**Hand-over note: cordless robotic pool vacuum**

The customer moulds and sells fittings for above-ground pools. It wants a cordless robotic pool vacuum for owners who now push a brush by hand. It plans 40,000 a year. It has its own injection presses and a hand assembly bench, but it can't weld plastic housings and has no two-shot press.

**The pool**
- Flat liner floor, up to 7 m across, with wrinkles up to 2 mm high.
- Chlorinated water at 5 to 35 °C. IP68 at 3 m depth.

**What it must do**
- Clean the floor unattended for 45 minutes, turn back at walls by itself, and travel at 8 m/min or more.
- Let the owner change its track, so that it doesn't sweep one strip all day.
- Filter at least 45 L/min, hold back grains of 0.2 mm, and store 2 L of debris.
- Run its pump only under water.

**Power**
- It takes the customer's service pack: two 18650 cells, 7.4 V, 2,500 mAh, 38 × 19.2 × 73 mm over the sleeve, with a five-slot blade receptacle along one side. The pack must come out without soldering.
- Rated power is 20 W.
- It recharges within 2.5 hours from the customer's 12 V adaptor.

**Handling**
- No larger than 340 × 300 × 225 mm high, apart from anything used to fetch it, so that it fits the customer's shelf box. No heavier than 2.6 kg dry.
- The owner fetches it from 3 m down without getting in.
- It is lifted out full. The water and debris in it then weigh 40 N, and the water must drain within 20 seconds.
- The owner empties and rinses it without tools.

# The design

Axes: Y is the way of travel, X runs across, and Z is the height above the pool floor.

## What the pack and the pool allow

1. **Energy.** The pack holds 7.4 V × 2.5 Ah = 18.5 Wh. At 20 W that lasts 55 minutes, so 45 minutes leaves no room for a second large consumer.
2. **Push.** At 10 m/min (0.17 m/s), with a frontal area of about 0.04 m² and a drag coefficient of 1, the drag is about 0.6 N. In 45 minutes the robot covers 450 m. With a 120 mm mouth that is 54 m², more than the 38 m² floor of a 7 m pool.
3. **Pressure and lifting.** 3 m of water is 30 kPa on every seal. Lifted out full, the base pulls on the cover with about 50 N: 40 of water and some 10 of its own weight.

## One pump cleans and pushes

4. **Jet drive, not driven wheels.** Wheels would need only 0.1 W (0.6 N × 0.17 m/s), but they bring a second motor and a second sealed shaft. The filtered water has to leave anyway. At 50 L/min through 565 mm² it leaves at 1.5 m/s and pushes with 0.83 kg/s × 1.5 m/s = 1.2 N, twice that drag. The float's cord adds up to about 0.2 N more.
5. **A turning head, not two nozzles.** Two fixed nozzles need a second duct and a change-over flap. If grit holds that flap half open, the two jets cancel. One nozzle in a head that turns half a turn always gives the whole thrust. Pump, battery and board ride in the head, so no wire crosses the swivel.
6. **The jet turns the head.** The duct's walls stand at −3° and 20°, and the water leaves an estimated 11° askew. That gives 1.2 N × sin 11° × 93 mm = 21 mN·m. The sideways push of 0.23 N stays below the grip of the wheels: 0.2 × 3.3 N, the estimated weight in water, is 0.66 N. With the head abeam, full flow would push sideways with 1.2 N, so part flow must last until it is past; that timing has to be worked out.

## A swivel that 21 mN·m can turn

7. **Keep the suction off the head.** A choked filter may put 3 kPa across the swivel. On the whole 112 mm journal that is 29 N. A cup in the cover surrounds the bowl, so the suction acts only on a 42 mm snout: 4.2 N.
8. **Balls, not a plain ring.** With about 1 N of head weight added, a plain ring at 53 mm radius and friction of 0.2 would take 0.2 × 5.2 N × 53 mm = 55 mN·m. Twelve 4 mm stainless balls bring this to an estimated 7. Two 2.5 mm bleed holes feed filtered water into the cup, to flush grit out through the race while the filters are clean.
9. **A pawl worked by the flow.** Two lugs in the cover stand half a turn apart. The inlet flow lifts a pawl, whose steel finger meets a lug 37 mm from the axis with 21 / 37 = 0.6 N. When the motion sensor feels a wall, the pump pauses and the pawl falls 5°. This lowers the finger about 5 mm, clear of the lug. At 35 % of the flow the torque is 0.35² × 21 = 2.6 mN·m, against an estimated 1.2 of friction. Full flow then lifts the pawl for the other lug.

## Keeping 30 kPa out

10. **A dry capsule, screwed and not welded.** Its top closes on a 90 × 2 O-ring in a radial gland 1.5 deep, squeezed 25 %. No sealing load stands on the plastic flanges, and water pressure pushes the top on. The battery hatch has its own radial seal, squeezed 22 %.
11. **One moving seal.** A 540 motor stands shaft down and drives the 38 mm impeller directly. Only its shaft passes the floor, through a twin-lip seal. The impeller needs an estimated 0.044 N·m at 3,000 rpm, and the motor is rated at 0.045.
12. **Heat.** The shaft takes 0.045 N·m × 314 rad/s = 14 W, so 6 W stay in the motor. A 5 mm steel plate spreads them over about 4,100 mm² of wet floor, 2.3 mm thick: 6 × 0.0023 / (0.18 × 0.0041) = 19 K.
13. **Contacts without wires.** The pack slides onto five blades on the board. Two charging pins and two water electrodes are nutted straight to it. The electrodes let the pump run only under water. The motor has two short leads and a keyed plug. A magnet in the slider works a reed switch through the wall.

## Debris, drains and tracks

14. **The tub is the dirt box.** About 640 cm² × 59 mm, less 0.5 L for wells and pockets, leaves some 3 L under the filters. The mouth stands 25 mm above the tub's floor and has a flap. Two filter trays carry 180 micron mesh.
15. **Drains.** Two screened drains open 2,040 mm² in all. Silicone flaps close them from below.
16. **Rocking on the side wheels.** The rollers hang 0.5 mm clear, so only the leading one bears. The rear fork is pinned straight and the front one at 3° or 6°. With 133.5 mm from wheel to roller, the robot runs straight one way and curves the other way at 133.5 mm / tan 3° = 2.5 m or at 1.3 m.
17. **Ballast.** Two steel bars of 154 g each add 2.6 N of weight in water. Without them, only about 0.7 N would hold the robot down.
18. **Latches.** A tooth on each latch carries the tub under a ledge, 25 N a side in a level lift, so the spring hook only keeps the latch shut. Each peg sees 12.5 N at 3 mm, under 15 MPa.
19. **Grips.** Full, the robot weighs about 63 N (40 of water and 23 of its own), and a bare cover or head can slip from wet hands. So a handle is moulded over each flank of the cover, 9 mm below the turning head and within the tub's width. It leaves 88 mm for the fingers and 22 mm under the bar. The whole load at the middle of one bar gives 63 N × 92 mm / 4 / 118 mm³ = 12 MPa.

## Making 40,000 a year

- **ABS, injection moulded:** tub, cover, wheel covers, head shell, lid, bottom plate, capsule and its top, battery cap, slider. Most walls, ribs and bosses have 0.6° of draft or more. Slides form the side openings and the space under the grips.
- **Acetal, moulded:** latches, forks, steering pins, slip ring, locking plate, pawl. These slide, spring or hold pins.
- **PP, moulded:** side wheels, and filter frames moulded onto their mesh. The impeller has 30 % glass.
- **Soft pieces:** moulded TPU rollers and intake flap; pressed silicone drain flaps, charging cap and battery seal; extruded TPE scraper. All are separate pieces, since there is no two-shot press.
- **Metal:** stamped ballast and motor plate; headed brass pins and stainless electrodes.
- **Other:** die-cut mesh and foam pad, pressed foam float, etched board.
- **Bought:** motor, pack, shaft seal, O-rings, balls, connectors, pins, magnet, inserts, screws, nuts, washers, clip, cord.

## Assembly and service

1. Fit contacts and board to the capsule's top.
2. Press in the shaft seal. Screw the motor to its plate and the plate into the capsule. Plug in the motor and close the capsule.
3. Add impeller and clip, battery, hatch cap, switch slider and charging cap.
4. Screw bottom plate, capsule and shell together with four screws; add the lid.
5. Tie the cord to the cover. Lay in slip ring and balls, set in the head, and screw on the locking plate with its pawl. Hang in the latches.
6. Fit scraper, drains, wheels, ballast, forks, steering pins and intake flap to the tub.
7. Lay in the filters, put on the cover and shut the latches.

For rinsing, the owner opens two latches. For the pack, the lid comes off by thumb, then two screws free the hatch.

## Verdicts and weak spots

- **Size:** met, 300 × 272 × 203 mm, within 340 × 300 × 225.
- **Mass:** 2.3 kg estimated; to be tested.
- **45 minutes at 20 W, on a 7 m floor:** 55 by rated capacity; the time at 5 °C and the coverage are to be tested.
- **45 L/min:** designed for 50; to be tested. The motor has only 2 % of torque in hand, before the shaft seal's friction. If that exceeds 1 mN·m, a stronger motor is needed; it must be worked out.
- **8 m/min:** 10 expected; to be tested.
- **Turning at walls:** to be tested. Passing the lug at part flow is the most delicate step.
- **Change of track:** two curves can be pinned; to be tested, since the skewed jet also yaws the robot on its free wheels. The leading roller must hold 21 / 133.5 = 0.16 N against that; its load is still to be calculated. The pins are reached only with the filters out.
- **2 L of debris:** met by volume, about 3 L; pumping with 2 L lying round the flap is to be tested. At 2 L / 640 cm² = 31 mm it buries the 25 mm mouth, so the mouth must be raised or the flap shown to lift that load.
- **0.2 mm grains:** met by the mesh, missed by an estimated 1 % of the flow, which enters through the air vents, and by more as the filters clog, when the swivel leaks inward too. Before release, the vents need flaps and the snout a soft lip, all shut by suction. The lip's drag must stay below the 1.4 mN·m that the jet has to spare at part flow (2.6 − 1.2). The flaps must fit the 1.2 mm deep air grooves under the slip ring's rim and still open for the last of the air. Both have to be worked out and tried.
- **2 mm wrinkles:** cleared by the scraper, but climbing them is to be tested. From rest the side wheels need about 1.1 N of the jet's 1.2, and with 2 L of debris (0.3 kg under water) 1.1 × 6.2 / 3.3 = 2.1 N: missed. Outlet and pump must be changed for more thrust. The scraper stands 3 mm up, about 2.6 with its end dipped. It gathers dirt toward the mouth on runs one way only.
- **Pump only under water:** electrodes provided; to be tested.
- **IP68 at 3 m:** to be tested.
- **5 to 35 °C:** to be tested. At 35 °C the motor plate reaches about 55 °C, close to the pack, whose own temperature must be checked against its maker's limit.
- **Chlorinated water:** not shown. The ballast is mild steel under paint, and chlorine attacks acetal; coating and grade must be settled and tested.
- **Recharge in 2.5 hours:** 2.5 Ah at 1.5 A takes 1.7 hours plus the taper; to be tested.
- **Service pack, no soldering:** it unplugs, so no soldering is met. Its fit is open: the cradle is 38.1 mm wide for a 38 mm pack. The customer must state the pack's tolerance, and the cradle be widened to suit.
- **Fetching from 3 m:** 4 m of cord with a float reaches the surface; hauling the robot up by it, off-centre, is to be tested.
- **Lifting full, 40 N of water:** latches sized for it and the base's own weight in a level lift; the whole lift is to be tested. The cover has a grip on each side, and each bar bears the robot's whole 63 N. The grips' legs, the cover's wall under them and the latches in a tilted lift must be worked out before release.
- **Draining in 20 s:** 15 estimated; to be tested with debris on the screens.
- **Rinsing without tools:** met.
- **No plastic welding, no two-shot moulding:** met.

The model does not yet have the vent flaps or the snout's soft lip.

design.py (build123d, millimetres) builds the pieces and their assembly, and ends with product, the parts list, where each made piece names the folder of its shop programs. Its other words: bodies: what moves as one, the first standing still; joins: how the copies of a body hold; joints: a tree, each at 0 in the pose drawn; after: joints that move first; holds_by: the pair that keeps a setting, or hand, or load; stops: copies that meet at the end of a range; rolls: how it runs on the floor; cables: drawn only; order: each copy with the way it comes from, and how far; show: about six seconds of the product at work; comes_out: pulls right out; along: threaded on before the wire is fixed; beside: lies by the product; limbs: a latch, tab or flap that bends as part of its piece; carries: the load of its use; yearly: how many are made in a year; spec: the ratings, loads, sizes and flows of such a product; drives: what moves each axis; tools: tool points with their payload. Part 1 of 3:

FILE: design.py
"""Cordless robotic pool vacuum with a swivelling jet head. It travels along Y; the nozzle points to +Y."""
import functools
from math import acos, atan2, cos, degrees, radians, sin, sqrt, tan

from build123d import *


# ---------------------------------------------------------------- moulding and screws
BODY_WALL, WALL = 3, 2.2  # of tub, cover and wheels; of the rest
DRAFT, FINE_DRAFT = 1, 0.6  # degrees: walls; ribs, bosses and bores
BOSS_D, PILOT_D, CLEAR_D = 6.5, 2.2, 3.2  # for 2.9 tapping screws, ISO 7049
LEAD_IN = 0.4
WASHER_T = 0.8  # DIN 9021 M3

# ---------------------------------------------------------------- base tub
FLOOR_Z, SEAM_Z = 12, 89.5
HALF_W, HALF_L = 136, 150
END_R, CORNER_R, SIDE_R = 330, 42, 265  # the three arcs of each quarter of the plan
SIDE_LEAN, END_LEAN = (3.5, 4.5), (5, 5.5)  # inward from seam to floor: by even draft, by the tuck at the bottom
TUB_WALLS = [(FLOOR_Z + BODY_WALL, 4.2), (16.2, 3.3), (25, 3.5), (38, 4), (45, 4.3), (71, 3.4), (80, 3.2), (94, 3)]  # z, wall
TONGUE_INSET, TONGUE_TOP, SEAM_GAP = 1.6, 92, 0.4  # half lap under the cover
PANEL_ROWS = [(37.2, -0.3, 45.5, 59.5), (44.7, 2.4, 43.5, 57.5), (70, 1.3, 35, 49), (80, -0.3, 32.5, 45.5)]  # z, depth, x of the edge by the latch, y of the edge by the wheel
PANEL_RAMP = 2.4  # width of a panel's edge for each mm of depth
PANEL_ROOT_R, PANEL_EDGE_R = 10, 5  # blends of every sunk panel: its floor and corners, its rim
ARCH_R, WELL_X, WELL_WALL = 46.5, 105, 2.6
NOTCH_HALF, NOTCH_Z, NOTCH_Y, NOTCH_R, NOTCH_BLEND = 30.5, 38, 111.5, 5, 1.5
RECESS_HALF, RECESS_Y = 16.2, 143
CATCH_HALF, CATCH_Y, CATCH_Z, CATCH_LIP_Y, CATCH_LIP = 6.6, 133.8, 54, 137, 1.2  # pocket and lip for the latch's hook
CATCH_SILL_Y, CATCH_SILL_Z = 140.5, 47
MOUTH_W, MOUTH_L, MOUTH_Z = 120, 20, 40
DRAIN_Y, DRAIN_HUB_R, DRAIN_R, DRAIN_SPOKE, DRAIN_LAND, DRAIN_STEM_D = 57, 7, 21, 2.5, 3, 4  # 2000 mm2 of mesh: the tub empties in 15 s
SCRAPER_Y, SCRAPER_HALF, SCRAPER_T, SCRAPER_ROOT, SCRAPER_TIP_Z = 92.5, 100, 3, 6, 3
BALLAST_X, BALLAST_W, BALLAST_L, BALLAST_T, BALLAST_PITCH, BALLAST_HOLE_D, BALLAST_CORNER_R = 83, 29, 116, 6, 60, 7.2, 5
FLOOR_RIBS, RIB_H, RIB_GAP, FENCE_H = (26, 84), 9, 10, 5.5  # y of each
LEDGE_Y, LEDGE_T = 146.2, 3  # the tub hangs by it on the latch's tooth

# ---------------------------------------------------------------- running gear
WHEEL_R, WHEEL_X, WHEEL_W = 39.5, 122, 12.5  # WHEEL_X: the outer face
AXLE_D, AXLE_L, AXLE_X, HUB_X0, HUB_X1 = 5, 24, 105.2, 114, 125.3
RUN_PLAY = 0.3
HUBCAP_Z = 20.3
CLIP_Z0, CLIP_Z1, CLIP_Y, CLIP_ARM_T, CLIP_BARB, CLIP_X = 32, 39, 45.7, 1.7, 1.2, 111.9  # each wheel cover snaps in on two arms, at 1 % strain
HEX_ROWS = [(36.5, -0.3, 28.5), (42, 2, 30.5), (53, 2, 34.5), (72, 0.8, 26.5), (78, -0.3, 24)]  # z, depth, half width
HEX_RAMP = 2
ROLLER_R, ROLLER_Z, ROLLER_W, ROLLER_PIN_D, ROLLER_PIN_L, ROLLER_PLAY = 16, 16.5, 12, 4, 24, 0.15  # the robot rocks on its side wheels, so only the leading roller bears
FORK_Y, FORK_TRAIL, FORK_HALF, FORK_GAP, FORK_EYE_R, FORK_WEB = 123.5, 10, 16, 6.1, 6, 2.4
CROWN_HALF, CROWN_Z, CROWN_T, STEM_D, STEM_TOP = 7, 34, 2.5, 7, 46.3
# A pin through the tub locks each fork by a hole in its crown: the rear one straight, the front one for a curve of 2.5 or 1.3 m radius
FORK_SWING, STEER_ANGLES, STEER_X, STEER_D, STEER_SEAT_Z, STEER_FREE, STEER_LIFT = 20, (3, 6), 12.2, 4, 45, 3.5, 9
STEER_GRIP_D, STEER_GRIP_L, STEER_GROOVE_D, STEER_GROOVE_W, STEER_CORD_D = 5.2, 4.8, 3, 2.1, 1.5  # an O-ring keeps the pin in
FLAP_Y, FLAP_Z, FLAP_HALF, FLAP_PEG_D, FLAP_TAIL, FLAP_OPEN = -16.5, MOUTH_Z + WALL / 2, 63, 4, 8, 70

# ---------------------------------------------------------------- cover: creases as x, y, z from the middle of the end to the middle of the side
RIM_Z, RIM_LEAN, NECK_R, NECK_Z = 95.5, 0.5, 68, 161.5
STATIONS = [0, 42, 82, 100, 118, 149, 180, 211, 240]  # run along the seam
CREASE = [(0, 146, 101), (41, 143, 102), (79, 135.5, 103.5), (92, 129, 104.5), (100.5, 117.5, 106), (106, 89.5, 110.5), (107, 60, 116.5), (104.5, 30, 121), (103, 0, 122.5)]
RIDGE = [(0, 131.5, 114), (37, 129, 114.5), (71.5, 122, 115.5), (84, 114.5, 116.5), (90, 101.5, 118), (93.5, 76, 121), (95, 51, 124), (95.5, 25, 125.5), (95.5, 0, 126)]
CONE_FOOT = [(0, 125, 111), (34.5, 122.5, 111.5), (67, 115.5, 113), (78.5, 108.5, 114), (84, 97.5, 115.5), (87.5, 74, 118.5), (89, 49.5, 121.5), (90, 24.5, 123), (90, 0, 123.5)]
CONE_SLOPE, CONE_KNEE = 59, 0.3  # degrees at the neck; the share of the cone's height at which it flattens out
CORD_HOLE = (-80, -77, 4)  # x, y, diameter: for the float's cord
CORD_L, KNOT_D, KNOT_Z = 4000, 9, 110
FLOAT_R, FLOAT_T, FLOAT_AT = 36, 18, (-175, 135)
GRIP_X0, GRIP_X1, GRIP_HALF, GRIP_Z0, GRIP_Z1, GRIP_LEG = 112, 128, 48, 144, 154, 4  # a handle over each flank, with 22 mm for the fingers under it
# The cup under the neck keeps the pump's suction off the head, all but its snout
COLLAR_R, RACE_Z, RACE_T, CUP_GAP, CUP_Z = 58.6, 145.2, 3, 0.9, 99.3
VENT_R, VENT_D, VENTS = 62.7, 2.5, 4  # they let the air out from under the cover
VENT_WAY_W, VENT_WAY_DEPTH, VENT_WAY_R = 4, 1.2, 67.4  # a groove leads it out under the rim of the slip ring
GATE_WELL_D, GATE_WELL_DEPTH = 5.5, 0.6  # it keeps the stub of the sprue out of the way of the slip ring
LUG_R0, LUG_R1, LUG_Z = 33.5, 40, 93  # the two reversing lugs
LATCH_HALF, LATCH_Y, LATCH_Z, LATCH_FOOT, LATCH_T, LATCH_CROWN = 15.6, 145.4, 95.2, 46, 2.4, 0.7
KNUCKLE_R, LATCH_PEG_D, LATCH_POCKET_HALF, LATCH_POCKET_Z, LATCH_OPEN = 3, 3.4, 19, 100.3, 106
PEG_FLAT, SEAT_HALF, LATCH_FIT = 0.55, 1.25, 25  # the pegs pass into their seats only with the latch swung LATCH_FIT degrees inward, where the tub stands later
HOOK_HALF, HOOK_T, HOOK_BARB, HOOK_BEND, HOOK_ROOT_Y = 6, 1, 0.8, 6, 144.5
TOOTH_HALF, TOOTH_PLAY, POCKET_BACK = 13, 0.25, 3.85
# A lobe on the knuckle bends a leaf of the cover by 0.6 (0.8 % strain), and holds the open latch at 70 degrees
LOBE_R, LOBE_ANGLE, LOBE_HALF, LEAF_L, LEAF_T, LEAF_TOP, LEAF_SLIT, LEAF_BEND = 4.45, 35, 2, 15, 2, 97.8, 1.2, 2.8
# Each filter is a tray whose flange lies between ribs of the tub and a skirt of the cover; the two lap over each other in the middle
FILTER_Z, FILTER_H, FILTER_INSET, FILTER_END_Y, FILTER_FLANGE, FILTER_LAP = 74, 18, 3.8, 138.3, 4.5, 2.4
FILTER_BAR, FILTER_BAR_T, FILTER_PITCH, FILTER_CROSS, FILTER_RIB_H = 3.5, 2.8, 44, (50, 90), 12
FILTER_LOW_H, FILTER_LOW_R, FILTER_LEG_R, SKIRT_INSET, SKIRT_T = 4.5, 42.5, 51.5, 1.8, 1.4  # low under the pawl's sweep
MESH_T, MESH_INSET, FILTER_RIM = 0.3, 1.5, 6.5
FILTER_RESTS = [(0, 0.95), (1, 0.7), (2, 0.3)]  # which arc of the quarter, and how far along it

# ---------------------------------------------------------------- head
# A drop shape: y of the tail, radius of the tail, radius of the shoulder, degrees past abeam at which the flank begins, nose corner x and y, y of the nose's tip.
HEAD_Z, HEAD_FOOT_PLAN = 163, (-68.5, 68.5, 68.5, 24, 37, 90.5, 96.5)
HEAD_TOP_Z, HEAD_TOP_PLAN = 205, (-67.2, 56, 76.5, 24, 31.5, 90, 95.5)
LID_PLAN = (-64.2, 52, 75, 20, 41, 56.5, 69.5)
DOME_Z, DOME_R, DOME_Y = 203, 385, -2
LID_T, LID_GAP, DECK_OPENING_R = 2, 0.3, 54
LID_TAB_X, LID_TAB_W = 26, 10
LID_PIVOT_Y, LID_SINK = 32, 2  # a push of 11 N on its front rocks the lid on its ledge, and lifts its back 6 mm
LEG_HALF, LEG_T, LEG_CATCH_Z, LEG_BARB, LAND_Y = 5, 1.3, 179.5, 0.65, -64.65  # its spring leg is strained 0.5 %
WINDOW_W, WINDOW_H, WINDOW_Z, WINDOW_DIP = 6.5, 3.6, 187, 0.8
GRILLE_HALF, NOSE_R = 16.7, 110
FRONT_SLOTS = [(162, 171.5), (173.4, 179.6), (181.7, 188)]  # z from, to
TOP_SLOTS = [(73, 79.5, 19.3, 18), (84.8, 91.7, 16.8, 16.3)]  # y from, to; half width at each

# ---------------------------------------------------------------- inside the head
TIE_R, EAR_Z, JOINT_Z = 59.2, 177.5, 180.5  # four screws tie bottom plate, capsule and shell
JOURNAL_R, STEP_Z, BOWL_R, BOWL_Z, EYE_R = 55.9, 147.5, 50.2, 100.5, 12
SWIVEL_PLAY, SLEEVE_T, GUARD_R, GUARD_GAP, CAGE_T = 0.55, 1.8, 66, 0.3, 1.2
RACE_R, BALL_D, BALLS, RACE_GROOVE_R = 53.4, 4, 12, 2.12  # friction: 1.2 mN m at rest, 7 with 3 kPa across a choked filter
BLEED_R, BLEED_D = 30, 2.5
SNOUT_R, SNOUT_PLAY, LOCK_R, LOCK_PLAY, LOCK_SCREW_X = 21, 0.3, 31, 0.5, 15.6
CASING_R, DUCT_T, DUCT_SKEWS, DUCT_END_Y, VISOR_Y0, VISOR_Y1, VISOR_Z, VISOR_T = 61, 1.8, (-3, 20), 93, 52, 84, 186.1, 2
PAWL_Y, PAWL_Z, PAWL_DROP, PAWL_PIN_D, PAWL_PIN_L, PAWL_HUB_W, PAWL_TAIL = 21, 86.3, 5, 3, 20, 12, 9
FINGER_R, FINGER_D, FINGER_L, FINGER_SEAT = 37, 6, 10, 0.1  # the finger's weight keeps the pawl down to about 50 % of the full flow
CAPSULE_R, CAPSULE_WALL, CAPSULE_FLOOR_T, MOTOR_Z, FLANGE_R, FLANGE_T = 44.3, 2.6, 2.3, 124.5, 51.5, 3
SPIGOT_R, SPIGOT_H, CAPSULE_SCREW_R, CAPSULE_SCREWS = 45.25, 4.7, 53.5, 6
ORING_BORE, CORD_D, GROOVE_W, GROOVE_DEPTH = 90, 2, 2.7, 1.5  # squeezed 25 % across its gland, so no load stands on the flanges
TOP_Z, TOP_T = 192, 3
# The steel plate carries the motor, spreads its 6 W over the wet floor (20 K of rise), and makes the head sink onto its balls
PLATE_R, PLATE_T, PLATE_HOLE_D, PLATE_BAY_HALF, PLATE_BAY_Y, PLATE_CORNER_R, PLATE_SCREW_R = 41, 5, 17, 21.5, -18.4, 3, 33
M3_CLEAR_D, M3_SINK_D = 3.4, 6.9
MOTOR_D, MOTOR_L, MOTOR_PILOT_D, MOTOR_PILOT_H, MOTOR_PITCH, SHAFT_D, SHAFT_FLAT = 35.8, 50, 13, 4.2, 25, 3.175, 2.7  # 540 frame
TERMINAL_R, TERMINAL_ANGLE = 14, -30
SEAL_D, SEAL_H, SEAL_Z = 10, 4, 116.1
IMPELLER_R, IMPELLER_TOP, BLADE_Z, BLADES, HUB_TOP, HUB_Z = 19, 115.7, 103.7, 6, 113.7, 103  # 50 L/min at 3000 rpm and 0.044 N m
SHAFT_END, CLIP_GROOVE_D, CLIP_T = 100.8, 2.3, 0.6  # DIN 6799
CELL_PITCH, PACK_R, PACK_L, PACK_Y, CRADLE_H = 18.8, 9.6, 73, -30.4, 30  # two 18650 cells and their protection board, sleeved
HEADER_Y, HEADER_H, BLADE_PITCH, BLADE_COUNT, BLADE_SIZE = -17, 1.1, 2.54, 5, (0.6, 3, 6)  # the pack slides onto these blades; two for each pole
HATCH_Y, HATCH_R, HATCH_COLLAR_Z, CAP_SCREW_X, CAP_SCREW_Y, CAP_T = -27, 15.5, 186, 31, -22, 3
PLUG_R, PLUG_L, GLAND, HOOD_R, HOOD_H = 15.3, 4.5, 1.55, 13.6, 3.2  # the cap plugs the hatch; its seal is squeezed 22 % across the gland
PAD_L, PAD_W, PAD_T, PAD_R = 34, 16, 4, 7
BOARD_Z, BOARD_T, BOARD_R, BOARD_Y0 = 181.5, 1.6, 41, -20
BOARD_SCREWS = [(-18, -4), (18, -4)]
MOTOR_SOCKET, VH_PITCH, VH_HOLE_D, VH_PIN = (-8, 25.5), 3.96, 1.7, 1.14  # JST VH
VH_L, VH_W, VH_H, VH_MATED = 7.9, 8.5, 10.9, 16.5
CHARGE_X, CHARGE_PITCH, WELL_R, WELL_H, WELL_T = 35, 9, 5.4, 4.5, 1.5
CHARGE_PINS, ELECTRODES = [(CHARGE_X, -CHARGE_PITCH / 2), (CHARGE_X, CHARGE_PITCH / 2)], [(-7, 35), (7, 35)]
# A contact is knurled into the top, sealed by an O-ring under its collar, and nutted to its pad on the board
CONTACT_D, CONTACT_TIP, CONTACT_COLLAR_D, CONTACT_SHANK_D, CONTACT_TAIL, CONTACT_HOLE_D = 2.5, 4, 6.8, 3.5, 4.8, 2.7
CONTACT_CORD_D, CONTACT_GLAND_D, CONTACT_GLAND_L, CONTACT_SEAT_Z = 1.5, 5.8, 2, 187
SLIDER_Y, SLIDER_W, SLIDER_TRAVEL, SLIDER_POST_D, SLIDER_POST_H = 7, 12, 12, 6, 2.8
DETENT_ROOT_X, DETENT_L, DETENT_T, DETENT_SLIT, DETENT_BUMP, DETENT_BEND = 12, 12.5, 1.5, 1.2, 0.9, 3.5  # it clicks into a notch at each end; 4 N with the wave washer
MAGNET_X, MAGNET_D, MAGNET_H = 11, 5, 2  # 4.6 mT at the reed when on, 0.4 when off

LID_BACK = LID_PLAN[0]
ENDS = [Rot(0, 0, 0), Rot(0, 0, 180)]
FLOOR_TOP = FLOOR_Z + BODY_WALL
BALL_Z, PLATE_Z, BOARD_TOP, LOCK_Z = (RACE_Z + STEP_Z) / 2, MOTOR_Z - PLATE_T, BOARD_Z + BOARD_T, CUP_Z - WALL - LOCK_PLAY
CAPSULE_FLOOR_Z, FILTER_TOP, DETENT_Y = PLATE_Z - CAPSULE_FLOOR_T, FILTER_Z + FILTER_H, SLIDER_W / 2 + DETENT_SLIT + DETENT_T
TIES = [(TIE_R * cos(radians(a)), TIE_R * sin(radians(a))) for a in range(45, 360, 90)]
CAPSULE_LUGS = [(CAPSULE_SCREW_R * cos(radians(a)), CAPSULE_SCREW_R * sin(radians(a))) for a in range(0, 360, 360 // CAPSULE_SCREWS)]
STEER_HOLES = [*((s * STEER_X * cos(radians(a)), FORK_Y - s * STEER_X * sin(radians(a))) for s, a in zip((1, -1), STEER_ANGLES)), (-STEER_X, -FORK_Y)]
PLATE_SCREWS = [(PLATE_SCREW_R * cos(radians(a)), PLATE_SCREW_R * sin(radians(a))) for a in range(90, 360, 120)]
LOCK_SCREWS, CONTACTS = [(-LOCK_SCREW_X, 0), (LOCK_SCREW_X, 0)], CHARGE_PINS + ELECTRODES
MOTOR_POLES = [(MOTOR_SOCKET[0] + s * VH_PITCH / 2, MOTOR_SOCKET[1]) for s in (-1, 1)]
BALL_PLACES = [(RACE_R * cos(radians(a)), RACE_R * sin(radians(a))) for a in range(15, 360, 360 // BALLS)]
BALLAST_HOLES = [(0, -BALLAST_PITCH / 2), (0, BALLAST_PITCH / 2)]
CAP_SCREWS = [(-CAP_SCREW_X, CAP_SCREW_Y), (CAP_SCREW_X, CAP_SCREW_Y)]
MOTOR_SCREWS = [(-MOTOR_PITCH / 2, 0), (MOTOR_PITCH / 2, 0)]
TO_X = Rot(0, 90, 0)  # lays a shape's Z axis along +X


# ================================================================ features used throughout
def slope(angle):
    return tan(radians(angle))


def post(d, root, tip, draft=FINE_DRAFT):
    """A boss or core pin along Z, d across at its root and drafted toward its tip."""
    height, base = abs(tip - root), Plane((0, 0, root), z_dir=(0, 0, tip - root))
    return Solid.make_cone(d / 2, d / 2 - height * slope(draft), height, base) if draft else Solid.make_cylinder(d / 2, height, base)


def rib(x0, x1, y0, y1, root, tip, draft=FINE_DRAFT):
    """A rib or pocket along Z with these sizes at its root, drafted toward its tip."""
    inset = abs(tip - root) * slope(draft)
    outline = lambda z, i: Wire.make_polygon([(x0 + i, y0 + i, z), (x1 - i, y0 + i, z), (x1 - i, y1 - i, z), (x0 + i, y1 - i, z)])
    return Solid.make_loft([outline(root, 0), outline(tip, inset)], ruled=True)


def rib_x(y0, y1, z0, z1, root, tip):
    """The same along X."""
    return rib(-z1, -z0, y0, y1, root, tip).moved(TO_X)


def turned(*outline):
    """The solid that an outline of (r, z) sweeps about Z."""
    return Solid.revolve(Face(Wire.make_polygon([(r, 0, z) for r, z in outline])), 360, Axis.Z)


def bore(d, mouth, end, lead=LEAD_IN, draft=0):
    """A hole along Z, d across at its end, with a lead-in chamfer at its mouth."""
    way, r = 1 if end > mouth else -1, d / 2 + (abs(end - mouth) - lead) * slope(draft)
    return turned((0, mouth), (r + lead, mouth), (r, mouth + way * lead), (d / 2, end), (0, end))


def pilot(mouth, end):
    """The cored hole for a tapping screw."""
    return bore(PILOT_D, mouth, end, draft=FINE_DRAFT)


def across(outline, half):
    """An outline of (y, z), extruded to both sides of x = 0."""
    return Solid.extrude(Face(Wire.make_polygon([(-half, y, z) for y, z in outline])), (2 * half, 0, 0))


def along(outline, y0, y1):
    """An outline of (x, z), extruded from y0 to y1."""
    return Solid.extrude(Face(Wire.make_polygon([(x, y0, z) for x, z in outline])), (0, y1 - y0, 0))


def polar(centre, r, angle, z=0):
    return Vector(centre[0] + r * cos(angle), centre[1] + r * sin(angle), z)


def quarters(shape):
    """A shape of the quarter at +X, +Y, and its three mirror images."""
    other = shape.mirror(Plane.YZ)
    return [shape, other, shape.rotate(Axis.Z, 180), other.rotate(Axis.Z, 180)]


# ================================================================ the body's plan
def plan_arcs(z, inset=0):
    """End, corner and side arc of one quarter at height z: centre, radius, angle from, angle to."""
    fall = max(SEAM_Z - z, 0) / (SEAM_Z - FLOOR_Z)
    side_in, end_in = (even * fall + tuck * fall**5 for even, tuck in (SIDE_LEAN, END_LEAN))
    end_r, corner_r, side_r = END_R - end_in, CORNER_R - (side_in + end_in) / 2, SIDE_R - side_in
    end, side = Vector(0, HALF_L - END_R), Vector(HALF_W - SIDE_R, 0)
    span = side - end
    spread = acos(((end_r - corner_r) ** 2 + span.length**2 - (side_r - corner_r) ** 2) / (2 * span.length * (end_r - corner_r)))
    first = atan2(span.Y, span.X) - spread
    corner = polar(tuple(end), end_r - corner_r, first)
    second = atan2(corner.Y - side.Y, corner.X - side.X)
    return [(tuple(end), end_r - inset, radians(90), first), (tuple(corner), corner_r - inset, first, second), (tuple(side), side_r - inset, second, 0)]


def plan_point(z, inset, arc, share):
    centre, r, a, b = plan_arcs(z, inset)[arc]
    return polar(centre, r, a + (b - a) * share, z)


def plan_normal(z, arc, share):
    """Degrees from +X to the outward normal of the wall."""
    _, _, a, b = plan_arcs(z)[arc]
    return degrees(a + (b - a) * share)


def end_point(z, inset, x):
    centre, r, _, _ = plan_arcs(z, inset)[0]
    return Vector(x, centre[1] + sqrt(r * r - x * x), z)


def side_point(z, inset, y):
    centre, r, _, _ = plan_arcs(z, inset)[2]
    return Vector(centre[0] + sqrt(r * r - y * y), y, z)


def plan_wire(z, inset=0):
    """The whole outline at height z: eight arcs."""
    tip, a, mid, b, flank = (plan_point(z, inset, *at) for at in ((0, 0), (1, 0), (1, 0.5), (1, 1), (2, 1)))
    flip = lambda p, sx, sy: Vector(sx * p.X, sy * p.Y, z)
    half = [(flip(a, -1, 1), tip, a), (a, mid, b), (b, flank, flip(b, 1, -1)), (flip(b, 1, -1), flip(mid, 1, -1), flip(a, 1, -1))]
    return Wire([Edge.make_three_point_arc(*(flip(p, s, s) for p in arc)) for s in (1, -1) for arc in half])


def plan_loft(rows):
    """A solid through outlines at (z, inset), straight from one to the next."""
    return Solid.make_loft([plan_wire(*row) for row in rows], ruled=True)


def tub_skin(inset=0):
    return Solid.make_loft([plan_wire(FLOOR_Z + (SEAM_Z - FLOOR_Z) * k / 6, inset) for k in range(7)])


def panel():
    """What is taken out of the wall for the sunk panel that wraps round one corner."""
    sections = []
    for z, depth, x, y in PANEL_ROWS:
        ramp = PANEL_RAMP * depth
        a, mid, b = (plan_point(z, depth, 1, t) for t in (0.02, 0.5, 0.98))
        start, stop = end_point(z, depth, x + ramp), side_point(z, depth, y + ramp)
        floor = [Edge.make_three_point_arc(*p) for p in ((start, end_point(z, depth, 65), a), (a, mid, b), (b, side_point(z, depth, 90), stop))]
        out = [stop, side_point(z, -2, y - 2 * PANEL_RAMP), Vector(160, 50, z), Vector(160, 170, z), Vector(40, 170, z), end_point(z, -2, x - 2 * PANEL_RAMP), start]
        sections.append(Wire(floor + [Edge.make_line(p, q) for p, q in zip(out, out[1:])]))
    return Solid.make_loft(sections, ruled=True)


def hex_panel(under=0):
    """The six-sided sunk panel of a wheel cover; with under, the bulge that it makes so far behind the face."""
    sections = []
    for k, (z, depth, half) in enumerate(HEX_ROWS):
        z, half = z - 0.3 * under * (k < 2), half + 0.3 * under
        a, mid, b = (side_point(z, depth + under, s * (half - HEX_RAMP * depth)) for s in (-1, 0, 1))
        c, d = (side_point(z, under - 2, s * (half + 2 * HEX_RAMP)) for s in (1, -1))
        out = [b, c, Vector(150, c.Y, z), Vector(150, d.Y, z), d, a]
        sections.append(Wire([Edge.make_three_point_arc(a, mid, b)] + [Edge.make_line(p, q) for p, q in zip(out, out[1:])]))
    return Solid.make_loft(sections, ruled=True)


def blended(cutter):
    """A panel's cutter with every crease rounded that reaches into the wall."""
    skin, box = tub_skin(), cutter.bounding_box()
    creases = cutter.edges().filter_by_position(Axis.Z, box.min.Z + 1, box.max.Z - 1)
    return cutter.fillet(PANEL_ROOT_R, creases.filter_by(lambda e: skin.is_inside(e @ 0) or skin.is_inside(e @ 1)))


def arch_wire(x, r, foot, splay=0, lean=0):
    """An arch about the wheel's axis in the plane x. splay: draft of its legs; lean: draft of the plane, both in degrees."""
    at = lambda y, z: Vector(x - (WHEEL_R + r - z) * slope(lean), y, z)
    y, z = r * cos(radians(splay)), WHEEL_R + r * sin(radians(splay))
    wide = y + (z - foot) * slope(splay)
    legs = [at(y, z), at(wide, foot), at(-wide, foot), at(-y, z)]
    return Wire([Edge.make_three_point_arc(at(-y, z), at(0, WHEEL_R + r), at(y, z))] + [Edge.make_line(p, q) for p, q in zip(legs, legs[1:])])


def arch(x0, less=0, foot=0):
    """The wheel well from x0 outward, drafted for its slide."""
    return Solid.make_loft([arch_wire(x, ARCH_R - less + (x - HALF_W) * slope(DRAFT), foot) for x in (x0, HALF_W + 5)], ruled=True)


def end_pockets(wall=0):
    """Roller notch, latch recess and the pocket of the hook at the +Y end, grown by wall."""
    out = HALF_L + 10
    notch = rib(-NOTCH_HALF - wall, NOTCH_HALF + wall, NOTCH_Y - wall, out, NOTCH_Z + wall, 5, -DRAFT)
    notch = notch.fillet(NOTCH_R + wall, notch.edges().filter_by(lambda e: e.center().Y < NOTCH_Y and e.bounding_box().size.Z > 1))
    notch = notch.fillet(NOTCH_BLEND + wall, notch.faces().sort_by(Axis.Z)[-1].edges().filter_by(lambda e: e.center().Y < HALF_L))
    return [
        notch,
        rib(-RECESS_HALF - wall, RECESS_HALF + wall, RECESS_Y - wall, out, TONGUE_TOP + 2, 30, -FINE_DRAFT),
        rib(-CATCH_HALF - wall, CATCH_HALF + wall, CATCH_Y - wall, out, CATCH_Z + wall, 30, -DRAFT),
    ]


def clip_grooves():
    """Cored from below into both legs of the wheel well at +X, for the barbs of its cover"""
    groove = rib(WELL_X - 0.5, CLIP_X + 0.4, CLIP_Y - 3, CLIP_Y + CLIP_BARB + 0.6, FLOOR_Z - 1, CLIP_Z1 + 0.4)
    return [groove, groove.mirror(Plane.XZ)]


def mouth(wall=0):
    return rib(-MOUTH_W / 2 - wall, MOUTH_W / 2 + wall, -MOUTH_L / 2 - wall, MOUTH_L / 2 + wall, FLOOR_Z - 1, MOUTH_Z, DRAFT)


def scraper_slot(wall=0):
    return rib(0.4 - SCRAPER_HALF - wall, SCRAPER_HALF - 0.4 + wall, SCRAPER_Y - SCRAPER_T / 2 - wall, SCRAPER_Y + SCRAPER_T / 2 + wall, FLOOR_Z - 1, FLOOR_Z + SCRAPER_ROOT + wall, FINE_DRAFT)


def tub_room(less=0):
    """The inside of the tub; with less, walls thinner by so much."""
    with BuildPart() as room:
        add(plan_loft([(z - less * (k == 0), wall - less) for k, (z, wall) in enumerate(TUB_WALLS)]))
        well = Solid.make_loft([arch_wire(x, ARCH_R + BODY_WALL - less, 5, FINE_DRAFT, FINE_DRAFT) for x in (WELL_X - WELL_WALL + less, HALF_W + 5)], ruled=True)
        with Locations(*ENDS):
            add([well, *end_pockets(BODY_WALL - less)], mode=Mode.SUBTRACT)
        add([mouth(WALL - less), scraper_slot(WALL - less)], mode=Mode.SUBTRACT)
    return room.part


# ================================================================ base
def on_wall(arc, share):
    """A place on the tub's wall at the filters' height, X pointing outward."""
    return Pos(plan_point(FILTER_Z, 0, arc, share)) * Rot(0, 0, plan_normal(FILTER_Z, arc, share))


def filter_rests():
    """Ribs up the tub's wall and on the wheel well, under the filters' flange, for one quarter"""
    top = FILTER_TOP - WALL
    rests = [rib(WELL_X - 1.5, HALF_W - 2.5, 11, 12.8, WHEEL_R + ARCH_R - 0.5, top)]
    inside = plan_loft([(z - (k == 0), wall - 1) for k, (z, wall) in enumerate(TUB_WALLS)])
    for place in FILTER_RESTS:
        rests += rib(-7.5, 3, -1.4, 1.4, FLOOR_TOP - 0.5 - FILTER_Z, top - FILTER_Z).moved(on_wall(*place)).intersect(inside).solids()
    return rests


def drain_windows():
    """Six windows between the spokes of one drain"""
    with BuildPart() as windows:
        with BuildSketch(Plane.XY.offset(FLOOR_Z)):
            Circle(DRAIN_R)
            Circle(DRAIN_HUB_R, mode=Mode.SUBTRACT)
            with PolarLocations(0, 3, 0, 180):
                Rectangle(2 * DRAIN_R + 2, DRAIN_SPOKE, mode=Mode.SUBTRACT)
        extrude(amount=BODY_WALL)
    return windows.part


def make_base_tub():
    on_axle = Pos(0, 0, WHEEL_R) * TO_X
    on_ballast = [Pos(BALLAST_X + x, y) for x, y in BALLAST_HOLES]
    ballast_top, root, cradle_x = FLOOR_TOP + BALLAST_T - 0.2, FLOOR_TOP - 0.5, FLAP_HALF + 1.9
    seat_r, gate, fence = FLAP_PEG_D / 2 + 0.1, FLAP_PEG_D / 2 - 0.15, BALLAST_X - BALLAST_W / 2 - 1.5
    stop_z = FLAP_Z - FLAP_TAIL * sin(radians(FLAP_OPEN)) - WALL / 2 * cos(radians(FLAP_OPEN))
    lip = [(CATCH_LIP_Y - 0.65, CATCH_Z + 0.1), (CATCH_LIP_Y, CATCH_Z - CATCH_LIP), (CATCH_LIP_Y + 1, CATCH_Z - CATCH_LIP), (CATCH_LIP_Y + 3.2, CATCH_Z + 0.1)]
    with BuildPart() as tongue:  # it locates the cover, and is left off behind the latches
        add(plan_loft([(SEAM_Z, TONGUE_INSET), (TONGUE_TOP, TONGUE_INSET + 0.1)]))
        Box(2 * (LATCH_POCKET_HALF + WALL + 0.6), 2 * HALF_L + 10, 2 * NECK_Z, mode=Mode.SUBTRACT)
    with BuildPart() as tub:
        add(tub_skin())
        fillet(tub.faces().sort_by(Axis.Z)[0].edges(), 1.5)
        add(quarters(blended(panel())), mode=Mode.SUBTRACT)
        fillet(tub.edges(Select.NEW), PANEL_EDGE_R)
        add(tongue.part)
        add(tub_room(), mode=Mode.SUBTRACT)
        with Locations(*ENDS):
            add([arch(WELL_X), *end_pockets(), *clip_grooves()], mode=Mode.SUBTRACT)
        underside = tub.faces().sort_by(Axis.Z)[0]
        fillet(underside.edges().filter_by(lambda e: abs(e.center().X) < NOTCH_HALF + 1), NOTCH_BLEND)
        add([mouth(), scraper_slot()], mode=Mode.SUBTRACT)
        with Locations(*ENDS):  # the plain band under each latch
            add(rib(-CATCH_HALF - 1, CATCH_HALF + 1, CATCH_SILL_Y, RECESS_Y - (TONGUE_TOP + 2 - CATCH_SILL_Z) * slope(FINE_DRAFT), CATCH_SILL_Z, NOTCH_Z))
        with Locations(*ENDS):
            add([
                across(lip, CATCH_HALF + 0.5),  # the latch's hook snaps behind it
                rib(-RECESS_HALF - 1, RECESS_HALF + 1, RECESS_Y - 1, LEDGE_Y, SEAM_Z, SEAM_Z - LEDGE_T, DRAFT),
                post(10, WELL_X - 0.5, HUB_X0).moved(on_axle),
                post(STEM_D + 2 * WALL, NOTCH_Z + 1, STEM_TOP - RUN_PLAY).moved(Pos(0, FORK_Y)),  # sleeve of the fork
                *(post(BOSS_D, root, ballast_top).moved(place) for place in on_ballast),
                *(rib(RIB_GAP / 2, fence, s * y - 0.9, s * y + 0.9, root, FLOOR_TOP + RIB_H) for y in FLOOR_RIBS for s in (1, -1)),  # open in the middle, toward the drains
                rib(fence - 1, fence + 1, -FLOOR_RIBS[-1] - 2, FLOOR_RIBS[-1] + 2, root, FLOOR_TOP + FENCE_H),  # fence of the ballast
                rib(-1, 1, FILTER_END_Y - FILTER_FLANGE + 0.3, RECESS_Y - 2, CATCH_Z + 2, FILTER_TOP - WALL),  # rest of the filter's end
            ])
        add([
            *(post(STEER_GRIP_D + 4, NOTCH_Z + 1, STEER_SEAT_Z).moved(Pos(x, y)) for x, y in STEER_HOLES),
            *(rib(x - 1.5, x + 1.5, FLAP_Y - 4.5, FLAP_Y + 4.5, root, FLAP_Z + 3.5) for x in (-cradle_x, cradle_x)),  # cradles of the intake flap
            rib(-1, 1, FLAP_Y - FLAP_TAIL, -MOUTH_L / 2 - 0.8, root, stop_z),  # and its stop
            *(copy for rest in filter_rests() for copy in quarters(rest)),
        ])
        with Locations(*ENDS):
            add([
                bore(AXLE_D + 0.1, HUB_X0, AXLE_X).moved(on_axle),
                bore(STEM_D + 0.2, NOTCH_Z, STEM_TOP, draft=FINE_DRAFT).moved(Pos(0, FORK_Y)),
                *(pilot(ballast_top, FLOOR_TOP - 1.7).moved(place) for place in on_ballast),
                bore(DRAIN_STEM_D + 0.1, FLOOR_Z, FLOOR_TOP).moved(Pos(0, DRAIN_Y)),
                drain_windows().moved(Pos(0, DRAIN_Y)),
            ], mode=Mode.SUBTRACT)
        cradle = post(2 * seat_r, -2, 2, 0).moved(TO_X).fuse(across([(-gate, 0), (gate, 0), (gate, 2), (gate + 0.8, 3.6), (-gate - 0.8, 3.6), (-gate, 2)], 2))
        steps = [bore(STEER_GRIP_D + 0.1, STEER_SEAT_Z, STEER_SEAT_Z - STEER_GRIP_L - 0.2, draft=FINE_DRAFT), bore(STEER_D + 0.1, STEER_SEAT_Z - STEER_GRIP_L - 0.2, NOTCH_Z)]
        add([*(step.moved(Pos(x, y)) for step in steps for x, y in STEER_HOLES),
             *(cradle.moved(Pos(x, FLAP_Y, FLAP_Z)) for x in (-cradle_x, cradle_x))], mode=Mode.SUBTRACT)
    return tub.part


def make_wheel_cover():
    flange_x, flange_z = WHEEL_X - 2, CLIP_Z1 + 2
    root, inner, tip = side_point(CLIP_Z0, BODY_WALL - 0.8, CLIP_Y).X, CLIP_Y - CLIP_ARM_T, CLIP_X - 3.5
    with BuildPart() as room:
        add(tub_skin(BODY_WALL))
        add(hex_panel(BODY_WALL - 0.3), mode=Mode.SUBTRACT)
        # the flange that locates it in the arch stays
        with BuildPart(mode=Mode.SUBTRACT):
            add(arch(flange_x, -5, WHEEL_R - 6))
            add(Solid.make_loft([arch_wire(flange_x - 1, ARCH_R - 2.4, 0), arch_wire(HALF_W, ARCH_R - 2.65, 0)], ruled=True), mode=Mode.SUBTRACT)
            add(across([(-60, flange_z), (60, flange_z), (60, 0), (-60, 0)], 150).moved(Pos(flange_x, 0, WHEEL_R) * Rot(0, DRAFT, 0) * Pos(0, 0, -WHEEL_R)), mode=Mode.SUBTRACT)
    with BuildPart() as cover:
        add(tub_skin())
        add(blended(hex_panel()), mode=Mode.SUBTRACT)
        fillet(cover.edges(Select.NEW), PANEL_EDGE_R)
        add(arch(HUB_X0, 0.35, HUBCAP_Z), mode=Mode.INTERSECT)
        add(room.part, mode=Mode.SUBTRACT)
        # seat of the axle's outer end
        add(post(9, side_point(WHEEL_R, BODY_WALL, 0).X, HUB_X1 + RUN_PLAY).moved(Pos(0, 0, WHEEL_R) * TO_X))
        add(bore(AXLE_D + 0.1, HUB_X1 + RUN_PLAY, AXLE_X + AXLE_L + RUN_PLAY, draft=DRAFT).moved(Pos(0, 0, WHEEL_R) * TO_X), mode=Mode.SUBTRACT)
        # two spring arms, level with the axle, hold it against three stops on the back of the well
        with BuildSketch(Plane.XY.offset(CLIP_Z0)):
            Polygon((root, CLIP_Y), (CLIP_X, CLIP_Y), (CLIP_X, CLIP_Y + CLIP_BARB), (CLIP_X - 0.7, CLIP_Y + CLIP_BARB), (tip, CLIP_Y - 0.2), (tip, inner + 0.2), (root, inner), align=None)
            mirror(about=Plane.XZ)
        extrude(amount=CLIP_Z1 - CLIP_Z0, dir=(0, 0, 1))
        add(rib_x(-0.9, 0.9, 2 * WHEEL_R + 1.3, WHEEL_R + ARCH_R - 1, HALF_W - WALL, WELL_X + 0.05))
        for side in (1, -1):
            add(rib_x(*sorted((side * 37, side * 42)), HUBCAP_Z + 0.4, HUBCAP_Z + 2.2, side_point(HUBCAP_Z, WALL - 0.3, 40).X, WELL_X + 0.05))
    return cover.part


def make_side_wheel():
    """Axis along Z, the smooth outer face at z = 0, open toward -Z."""
    hub0, hub1 = HUB_X0 + RUN_PLAY - WHEEL_X, HUB_X1 - WHEEL_X
    with BuildPart() as wheel:
        with BuildSketch(Plane.XZ) as section:
            Polygon((0, hub0), (4.8, hub0), (5, -BODY_WALL), (WHEEL_R - 3.2, -BODY_WALL), (WHEEL_R - 2.9, -WHEEL_W), (WHEEL_R, -WHEEL_W), (WHEEL_R - 0.2, 0), (5, 0), (4.8, hub1), (0, hub1), align=None)
            fillet(section.vertices().filter_by(lambda v: v.X > WHEEL_R - 1 and v.Y > -1), 3.5)
            fillet(section.vertices().filter_by(lambda v: v.X > WHEEL_R - 4 and abs(v.Y + BODY_WALL) < 0.01), 1)
        revolve(axis=Axis.Z)
        with PolarLocations(0, 6):
            add(rib(4, WHEEL_R - 1.8, -0.8, 0.8, 0.5 - BODY_WALL, hub0 + 0.8))
        add([bore(AXLE_D + 0.25, end, -BODY_WALL / 2, draft=FINE_DRAFT) for end in (hub0, hub1)], mode=Mode.SUBTRACT)
    return wheel.part


def fork_gap():
    """Between the legs, and the pocket in the front of the crown; both open toward the front."""
    front = 25
    outline = lambda y, half, top: Wire.make_polygon([(-half, y, 0), (half, y, 0), (half, y, top), (-half, y, top)])
    grown = lambda back, half, top: Solid.make_loft([outline(y, half + (y - back) * slope(FINE_DRAFT), top + (y - back) * slope(FINE_DRAFT)) for y in (back, front)], ruled=True)
    return [grown(-10, FORK_GAP, CROWN_Z - 0.3), grown(3, FORK_GAP - 1.3, CROWN_Z + 2)]


def fork_outline(x):
    """The fork seen from the side, in the plane x: crown, slanted leg and eye."""
    less = abs(x) * slope(FINE_DRAFT)
    half, top = CROWN_HALF + 0.1 - less, NOTCH_Z - 0.5 - less
    eye = [Vector(x, *tuple(polar((FORK_TRAIL, ROLLER_Z), FORK_EYE_R - less, radians(a)))[:2]) for a in (212, 300, 28)]
    crown = [eye[2], (x, half, CROWN_Z), (x, half, top), (x, -half, top), (x, -half, CROWN_Z), eye[0]]
    return Wire([Edge.make_three_point_arc(*eye)] + [Edge.make_line(p, q) for p, q in zip(crown, crown[1:])])


def make_fork():
    """Its stem on the Z axis; the roller trails toward +Y."""
    top, eye = NOTCH_Z - 0.5, (FORK_TRAIL, ROLLER_Z)
    with BuildPart() as pocket:  # it cores a leg from outside, above the eye
        with BuildSketch(Plane.YZ.offset(FORK_HALF)):
            Polygon((1.6 - CROWN_HALF, top - CROWN_T), *(tuple(polar(eye, FORK_EYE_R - 1.7, radians(a)))[:2] for a in (212, 28)), (CROWN_HALF - 2.5, top - CROWN_T), align=None)
            with Locations(eye):
                Circle(FORK_EYE_R - 0.6, mode=Mode.SUBTRACT)
        extrude(amount=FORK_GAP + FORK_WEB - FORK_HALF, taper=FINE_DRAFT)
    with BuildPart() as fork:
        add(Solid.make_loft([fork_outline(x) for x in (-FORK_HALF, 0, FORK_HALF)], ruled=True))
        add([*fork_gap(), pocket.part, pocket.part.mirror(Plane.YZ)], mode=Mode.SUBTRACT)
        # thrust collar, stem, and a hole for the steering pin on each side
        add(turned((0, top - 1), (5.5, top - 1), (5.5, NOTCH_Z), (STEM_D / 2, NOTCH_Z), (STEM_D / 2, STEM_TOP - LEAD_IN), (STEM_D / 2 - LEAD_IN, STEM_TOP), (0, STEM_TOP)))
        add(pilot(STEM_TOP, CROWN_Z + 2.2), mode=Mode.SUBTRACT)
        with GridLocations(2 * STEER_X, 0, 2, 1):
            add(bore(STEER_D + 0.1, top, top - CROWN_T - 0.5), mode=Mode.SUBTRACT)
        for side in (1, -1):
            with Locations(Pos(0, *eye) * TO_X):
                add([post(2 * FORK_EYE_R - 3.4, side * FORK_HALF, side * (FORK_HALF - 0.6)), bore(ROLLER_PIN_D + 0.9, side * (FORK_HALF - 0.6), side * (FORK_GAP + 4.6), draft=DRAFT),
                     bore(ROLLER_PIN_D - 0.08, side * (FORK_GAP + 4.6), 0, 0.28)], mode=Mode.SUBTRACT)
    return fork.part


def make_roller():
    """Axis along Z. A round tread on a web with four spokes."""
    half, rim_r, hub_r = ROLLER_W / 2, 10, 4.2
    with BuildPart() as roller:
        with BuildSketch(Plane.XZ):
            with BuildLine():
                tread = ThreePointArc((rim_r + 0.8, -half), (ROLLER_R, 0), (rim_r + 0.8, half))
                side = [(rim_r, half), (rim_r - 0.3, 1.3), (hub_r + 0.2, 1.3), (hub_r, half), (0, half)]
                Polyline(tread @ 1, *side, *[(r, -z) for r, z in side[::-1]], tread @ 0)
            make_face()
        revolve(axis=Axis.Z)
        with PolarLocations(0, 4):
            add([rib(hub_r - 0.5, rim_r + 0.7, -0.9, 0.9, 0, z, DRAFT) for z in (half - 1, 1 - half)])
        add([bore(ROLLER_PIN_D + ROLLER_PLAY, z, 0) for z in (half, -half)], mode=Mode.SUBTRACT)
    return roller.part


def make_steering_pin():
    """The underside of its head at z = 0. Its handle stands up beside the pocket of the latch's hook."""
    r, grip, neck, tip = STEER_D / 2, STEER_GRIP_D / 2, STEER_GROOVE_D / 2, NOTCH_Z - 0.5 - CROWN_T - STEER_SEAT_Z
    groove0, groove1 = -(STEER_GRIP_L + STEER_GROOVE_W) / 2, -(STEER_GRIP_L - STEER_GROOVE_W) / 2
    with BuildPart() as pin:
        with BuildSketch(Plane.XZ):
            Polygon((0, tip), (r - LEAD_IN, tip), (r, tip + LEAD_IN), (r, -STEER_GRIP_L), (grip, -STEER_GRIP_L), (grip, groove0), (neck, groove0), (neck, groove1), (grip, groove1),
                    (grip, 0), (3.4, 0), (3.4, 1.4), (1.5, 1.4), (1.5, 15), (2.5, 16), (2.5, 17), (0, 17), align=None)
        revolve(axis=Axis.Z)
    return pin.part

def scraper_section():
    """(y, z) about the slot's mouth: a slanted blade, and a root with two barbs a side that is pressed in."""
    half = SCRAPER_T / 2 + 0.15
    root = [(half, -1), (half, 2), (half + 0.4, 2), (half, 3.5), (half + 0.4, 3.5), (half, SCRAPER_ROOT - 1), (half - 0.5, SCRAPER_ROOT)]
    tip = SCRAPER_TIP_Z - FLOOR_Z
    return [*((-y, z) for y, z in root[::-1]), (-0.4, -1.8), (1.7, tip), (3.2, tip), (1.2, -1.8), *root]


def make_scraper():
    with BuildPart() as scraper:
        with BuildSketch(Plane.YZ):
            Polygon(*scraper_section(), align=None)
        extrude(amount=SCRAPER_HALF, both=True)
    return scraper.part


def make_intake_flap():
    """Its hinge on the X axis."""
    reach = MOUTH_L / 2 + 3 - FLAP_Y
    with BuildPart() as flap:
        with BuildSketch():
            Polygon((-FLAP_HALF, 0), (-6, 0), (-6, -FLAP_TAIL), (6, -FLAP_TAIL), (6, 0), (FLAP_HALF, 0), (FLAP_HALF, reach), (-FLAP_HALF, reach), align=None)
        extrude(amount=WALL / 2, both=True)
        Cylinder(FLAP_PEG_D / 2, 2 * FLAP_HALF + 8, rotation=(0, 90, 0))
        with GridLocations(28, 0, 5, 1):
            add(rib(-0.8, 0.8, 1, reach - 2, 0.5, 3.5, DRAFT))
    return flap.part


def make_drain_flap():
    """An umbrella valve; the face that seals lies at z = 0. Its neck is shorter than the floor is thick, which draws it shut."""
    r, t, rim = DRAIN_STEM_D / 2, BODY_WALL - 0.3, DRAIN_R + DRAIN_LAND
    with BuildPart() as flap:
        with BuildSketch(Plane.XZ):
            Polygon((0, -1.8), (5, -1.8), (rim, -0.9), (rim, 0), (r, 0), (r, t), (r + 0.8, t), (r + 0.8, t + 0.6), (1.3, t + 3.5), (1.1, t + 7), (0, t + 7), align=None)
        revolve(axis=Axis.Z)
    return flap.part


def make_drain_mesh():
    """It keeps the catch in the tub while the water runs out."""
    with BuildPart() as mesh:
        with BuildSketch():
            Circle(DRAIN_R + DRAIN_LAND)
            Circle(DRAIN_HUB_R - DRAIN_LAND, mode=Mode.SUBTRACT)
        extrude(amount=MESH_T)
    return mesh.part


def make_ballast():
    with BuildPart() as ballast:
        with BuildSketch():
            RectangleRounded(BALLAST_W, BALLAST_L, BALLAST_CORNER_R)
            with Locations(*BALLAST_HOLES):
                Circle(BALLAST_HOLE_D / 2, mode=Mode.SUBTRACT)
        extrude(amount=BALLAST_T)
    return ballast.part


# ================================================================ filters
def filter_outline(inset, z, middle, bays=False):
    """Half of the tub's inside from y = middle on, cut straight behind the latch; with bays, clear of the wheel wells."""
    wall, end_y = FILTER_INSET + inset, FILTER_END_Y - inset
    well_x, well_y = WELL_X - WELL_WALL + 3.5 - inset, 32 + inset
    up = lambda p: Vector(p.X, p.Y, z)
    on_end, on_side = lambda x: up(end_point(SEAM_Z, wall, x)), lambda y: up(side_point(SEAM_Z, wall, y))
    a, mid, b = (up(plan_point(SEAM_Z, wall, 1, t)) for t in (0, 0.5, 1))
    end_x = sqrt((END_R - wall) ** 2 - (end_y - HALF_L + END_R) ** 2)
    side = [on_side(well_y), Vector(well_x, well_y, z), Vector(well_x, middle, z)] if bays else [on_side(middle)]
    arcs = [(on_end(end_x), on_end((end_x + a.X) / 2), a), (a, mid, b), (b, on_side(80), side[0])]
    flip = lambda p: Vector(-p.X, p.Y, z)
    runs = [side + [flip(p) for p in side[::-1]], [flip(on_end(end_x)), on_end(end_x)]]
    edges = [Edge.make_three_point_arc(*p) for p in arcs] + [Edge.make_three_point_arc(*map(flip, p)) for p in arcs]
    return Wire(edges + [Edge.make_line(p, q) for run in runs for p, q in zip(run, run[1:])])


def tray_outline(inset, z):
    return filter_outline(FILTER_FLANGE + inset, z, 0.2 + inset, bays=True)


def tray(inset, z0, z1):
    """A solid that widens upward to this inset from the tray's wall at its top."""
    return Solid.make_loft([tray_outline(inset + (FILTER_H - z) * slope(FINE_DRAFT), z) for z in (z0, z1)], ruled=True)


def middle_edge(under=0):
    """(x, z) along the top of the wall where the two trays meet, from the middle outward."""
    knee, rise, shift = FILTER_LOW_R + FILTER_RIB_H - FILTER_LOW_H, FILTER_H - FILTER_RIB_H, under * slope(22.5)
    corners = [(FILTER_LOW_R, FILTER_LOW_H), (knee, FILTER_RIB_H), (WELL_X - 7 - rise, FILTER_RIB_H), (WELL_X - 7, FILTER_H), (2 * HALF_W, FILTER_H)]
    return [(0, FILTER_LOW_H - under), *((x + shift, z - under) for x, z in corners)]


def above_middle_edge(under, y0, y1, sides=(1, -1)):
    """The room over that line, from y0 to y1."""
    return [along([(side * x, z) for x, z in (*middle_edge(under), (2 * HALF_W, 4 * FILTER_H), (0, 4 * FILTER_H))], y0, y1) for side in sides]


def make_filter_frame():
    """The face that carries the mesh at z = 0."""
    with BuildPart() as ribs:
        with GridLocations(FILTER_PITCH, 0, 5, 1):
            add(rib(-0.9, 0.9, 0, HALF_L, 1, FILTER_RIB_H))
        add([rib(-HALF_W, HALF_W, y - 0.9, y + 0.9, 1, FILTER_RIB_H) for y in FILTER_CROSS])
        add(across([(-1, FILTER_LOW_H), *middle_edge()[1:3], (-1, FILTER_RIB_H)], 2), mode=Mode.SUBTRACT)
        add(tray(WALL / 2, 0, FILTER_H), mode=Mode.INTERSECT)
    with BuildPart() as lip:  # it lies on the other tray's wall
        add(above_middle_edge(WALL / 2, -FILTER_LAP, 1, [1]))
        add(above_middle_edge(0, -FILTER_LAP, 1, [1]), mode=Mode.SUBTRACT)
        add(rib(0.1, side_point(SEAM_Z, FILTER_INSET + 0.1, 0).X, -FILTER_LAP, 1, 0, FILTER_H, 0), mode=Mode.INTERSECT)
    with BuildPart() as frame:
        add(tray(0, 0, FILTER_H))
        add(Solid.extrude(Face(filter_outline(0, FILTER_H - WALL, 0.2)), (0, 0, WALL)))
        add(tray(WALL, FILTER_BAR_T, FILTER_H + 1), mode=Mode.SUBTRACT)
        with BuildSketch():
            add(Face(tray_outline(FILTER_RIM, 0)))
            with GridLocations(FILTER_PITCH, 0, 5, 1):
                Rectangle(FILTER_BAR, 2 * HALF_L, mode=Mode.SUBTRACT)
            with Locations(*((0, y) for y in FILTER_CROSS)):
                Rectangle(2 * HALF_W, FILTER_BAR, mode=Mode.SUBTRACT)
        extrude(amount=FILTER_BAR_T, dir=(0, 0, 1), mode=Mode.SUBTRACT)
        add(ribs.part)
        add([*above_middle_edge(0, -1, 5, [1]), *above_middle_edge(WALL / 2, -1, FILTER_LAP + 0.3, [-1])], mode=Mode.SUBTRACT)
        add(lip.part)
        add(make_filter_mesh(), mode=Mode.SUBTRACT)
    return frame.part


def make_filter_mesh():
    with BuildPart() as mesh:
        with BuildSketch():
            add(Face(tray_outline(MESH_INSET, 0)))
        extrude(amount=MESH_T, dir=(0, 0, 1))
    return mesh.part


# ================================================================ cover
def rim_points(z, inset, steps=1):
    """Points on the rim at the stations, and steps - 1 more between each two."""
    marks = [(0, 0), (0, 0.5), (1, 0), (1, 0.5), (2, 0), (2, 0.25), (2, 0.5), (2, 0.75)]
    spans = [0.5] * 4 + [0.25] * 4
    return [plan_point(z, inset, arc, t + span * k / steps) for (arc, t), span in zip(marks, spans) for k in range(steps)] + [plan_point(z, inset, 2, 1)]


def cone_points(share):
    """A ring of the hollow cone, from its foot (0) to the neck (1)."""
    points = []
    for x, y, z in CONE_FOOT:
        reach, knee_z = sqrt(x * x + y * y), z + CONE_KNEE * (NECK_Z - z)
        knee_r = NECK_R + min((NECK_Z - knee_z) / slope(CONE_SLOPE), 0.68 * (reach - NECK_R))
        blend = lambda foot, knee, neck: (1 - share) ** 2 * foot + 2 * share * (1 - share) * knee + share**2 * neck
        points.append(polar((0, 0), blend(reach, knee_r, NECK_R), atan2(y, x), blend(z, knee_z, NECK_Z)))
    return points


def sunk(below, ring, above, wall):
    """The ring that lies one wall under the crease between two surfaces."""
    points = []
    for k, (a, p, b) in enumerate(zip(below, ring, above)):
        run = ring[min(k + 1, 8)] - ring[max(k - 1, 0)]
        out = Vector(0, 1) if k == 0 else Vector(1, 0) if k == 8 else Vector(-run.Y, run.X).normalized()
        first, second = (Vector(-step.Z, step.dot(out)).normalized() for step in (p - a, b - p))
        mitre = (first + second) * (wall / (1 + first.dot(second)))
        points.append(p + out * mitre.X + Vector(0, 0, mitre.Y))
    return points


def quarter_curve(points):
    steps = (len(points) - 1) // 8
    runs = [a + (b - a) * k / steps for a, b in zip(STATIONS, STATIONS[1:]) for k in range(steps)] + STATIONS[-1:]
    ways = [Vector(points[1].X / runs[1], 0, 0), Vector(0, -points[-2].Y / (runs[-1] - runs[-2]), 0)]
    return Edge.make_spline(points, ways, parameters=runs, scale=False)


@functools.cache
def cover_body(wall=0):
    """The cover as one solid: rim, swept chamfer, shoulder, ridge and cone. With wall, the room under it."""
    rings = [rim_points(RIM_Z, RIM_LEAN), *([Vector(p) for p in row] for row in (CREASE, RIDGE)), *(cone_points(k / 4) for k in range(5))]
    rings.append([Vector(p.X / 2, p.Y / 2, p.Z) for p in rings[-1]])
    rings = [sunk(*rings[k - 1 : k + 2], wall) for k in range(1, len(rings) - 1)]
    foot = [rim_points(SEAM_Z + SEAM_GAP - wall, 0.94 * wall, 4), rim_points(RIM_Z - wall / 2, max(wall + 0.1, RIM_LEAN), 4)]
    curves = [quarter_curve(points) for points in foot + rings]
    faces = [Face.make_surface_from_curves(a, b) for a, b in zip(curves[:4], curves[1:5])]
    faces += Shell.make_loft([Wire([curve]) for curve in curves[4:]]).faces()
    lids = [Face(Wire(quarters(curve))) for curve in (curves[0], curves[-1])]
    return Solid(Shell([copy for face in faces for copy in quarters(face)] + lids)).fix()


def latch_pocket():
    """What the slide takes out of the rim at +Y: room for the knuckle, a way in for each peg, and the slit round the leaf."""
    top, foot, floor, roof = LATCH_POCKET_Z - LATCH_Z, SEAM_Z - 1 - LATCH_Z, PEG_FLAT - LATCH_PEG_D / 2, LATCH_PEG_D / 2 + 0.03
    back, out, leaf_top, leaf_tip = -POCKET_BACK, 8, LEAF_TOP - LATCH_Z, LOBE_HALF + 0.5
    with BuildPart() as pocket:
        with Locations((0, LATCH_Y, LATCH_Z)):
            add(across([(back, foot), (out, foot), (out, top + 0.15), (back, top)], RECESS_HALF))
            add(across([(-2, floor + 0.02), (2.6, floor - 0.03), (out, floor - 0.9), (out, top - 0.5), (2.2, top - 0.6), (2.2, roof + 0.5), (1.7, roof + 0.04), (-2, roof)], LATCH_POCKET_HALF))
            add(along([(-LEAF_L, leaf_top), (leaf_tip, leaf_top), (leaf_tip, foot), (leaf_tip + LEAF_SLIT, foot), (leaf_tip + LEAF_SLIT, leaf_top + LEAF_SLIT), (-LEAF_L, leaf_top + LEAF_SLIT)], back - LEAF_T - 0.4, back + 1))
    return pocket.part


def peg_seats():
    """A window under each peg at +Y, cored from below; the peg sinks into it and lies on its two edges"""
    seat = rib(RECESS_HALF - 1, LATCH_POCKET_HALF - 0.1, LATCH_Y - SEAT_HALF, LATCH_Y + SEAT_HALF, LATCH_Z + PEG_FLAT - LATCH_PEG_D / 2 + 0.05, SEAM_Z - 1, -FINE_DRAFT)
    return [seat, seat.mirror(Plane.YZ)]


def race(toward):
    """The groove of the swivel's balls: -1 in the cover, 1 under the head"""
    return Solid.make_torus(RACE_R, RACE_GROOVE_R, Plane((0, 0, BALL_Z - toward * (RACE_GROOVE_R - BALL_D / 2))))
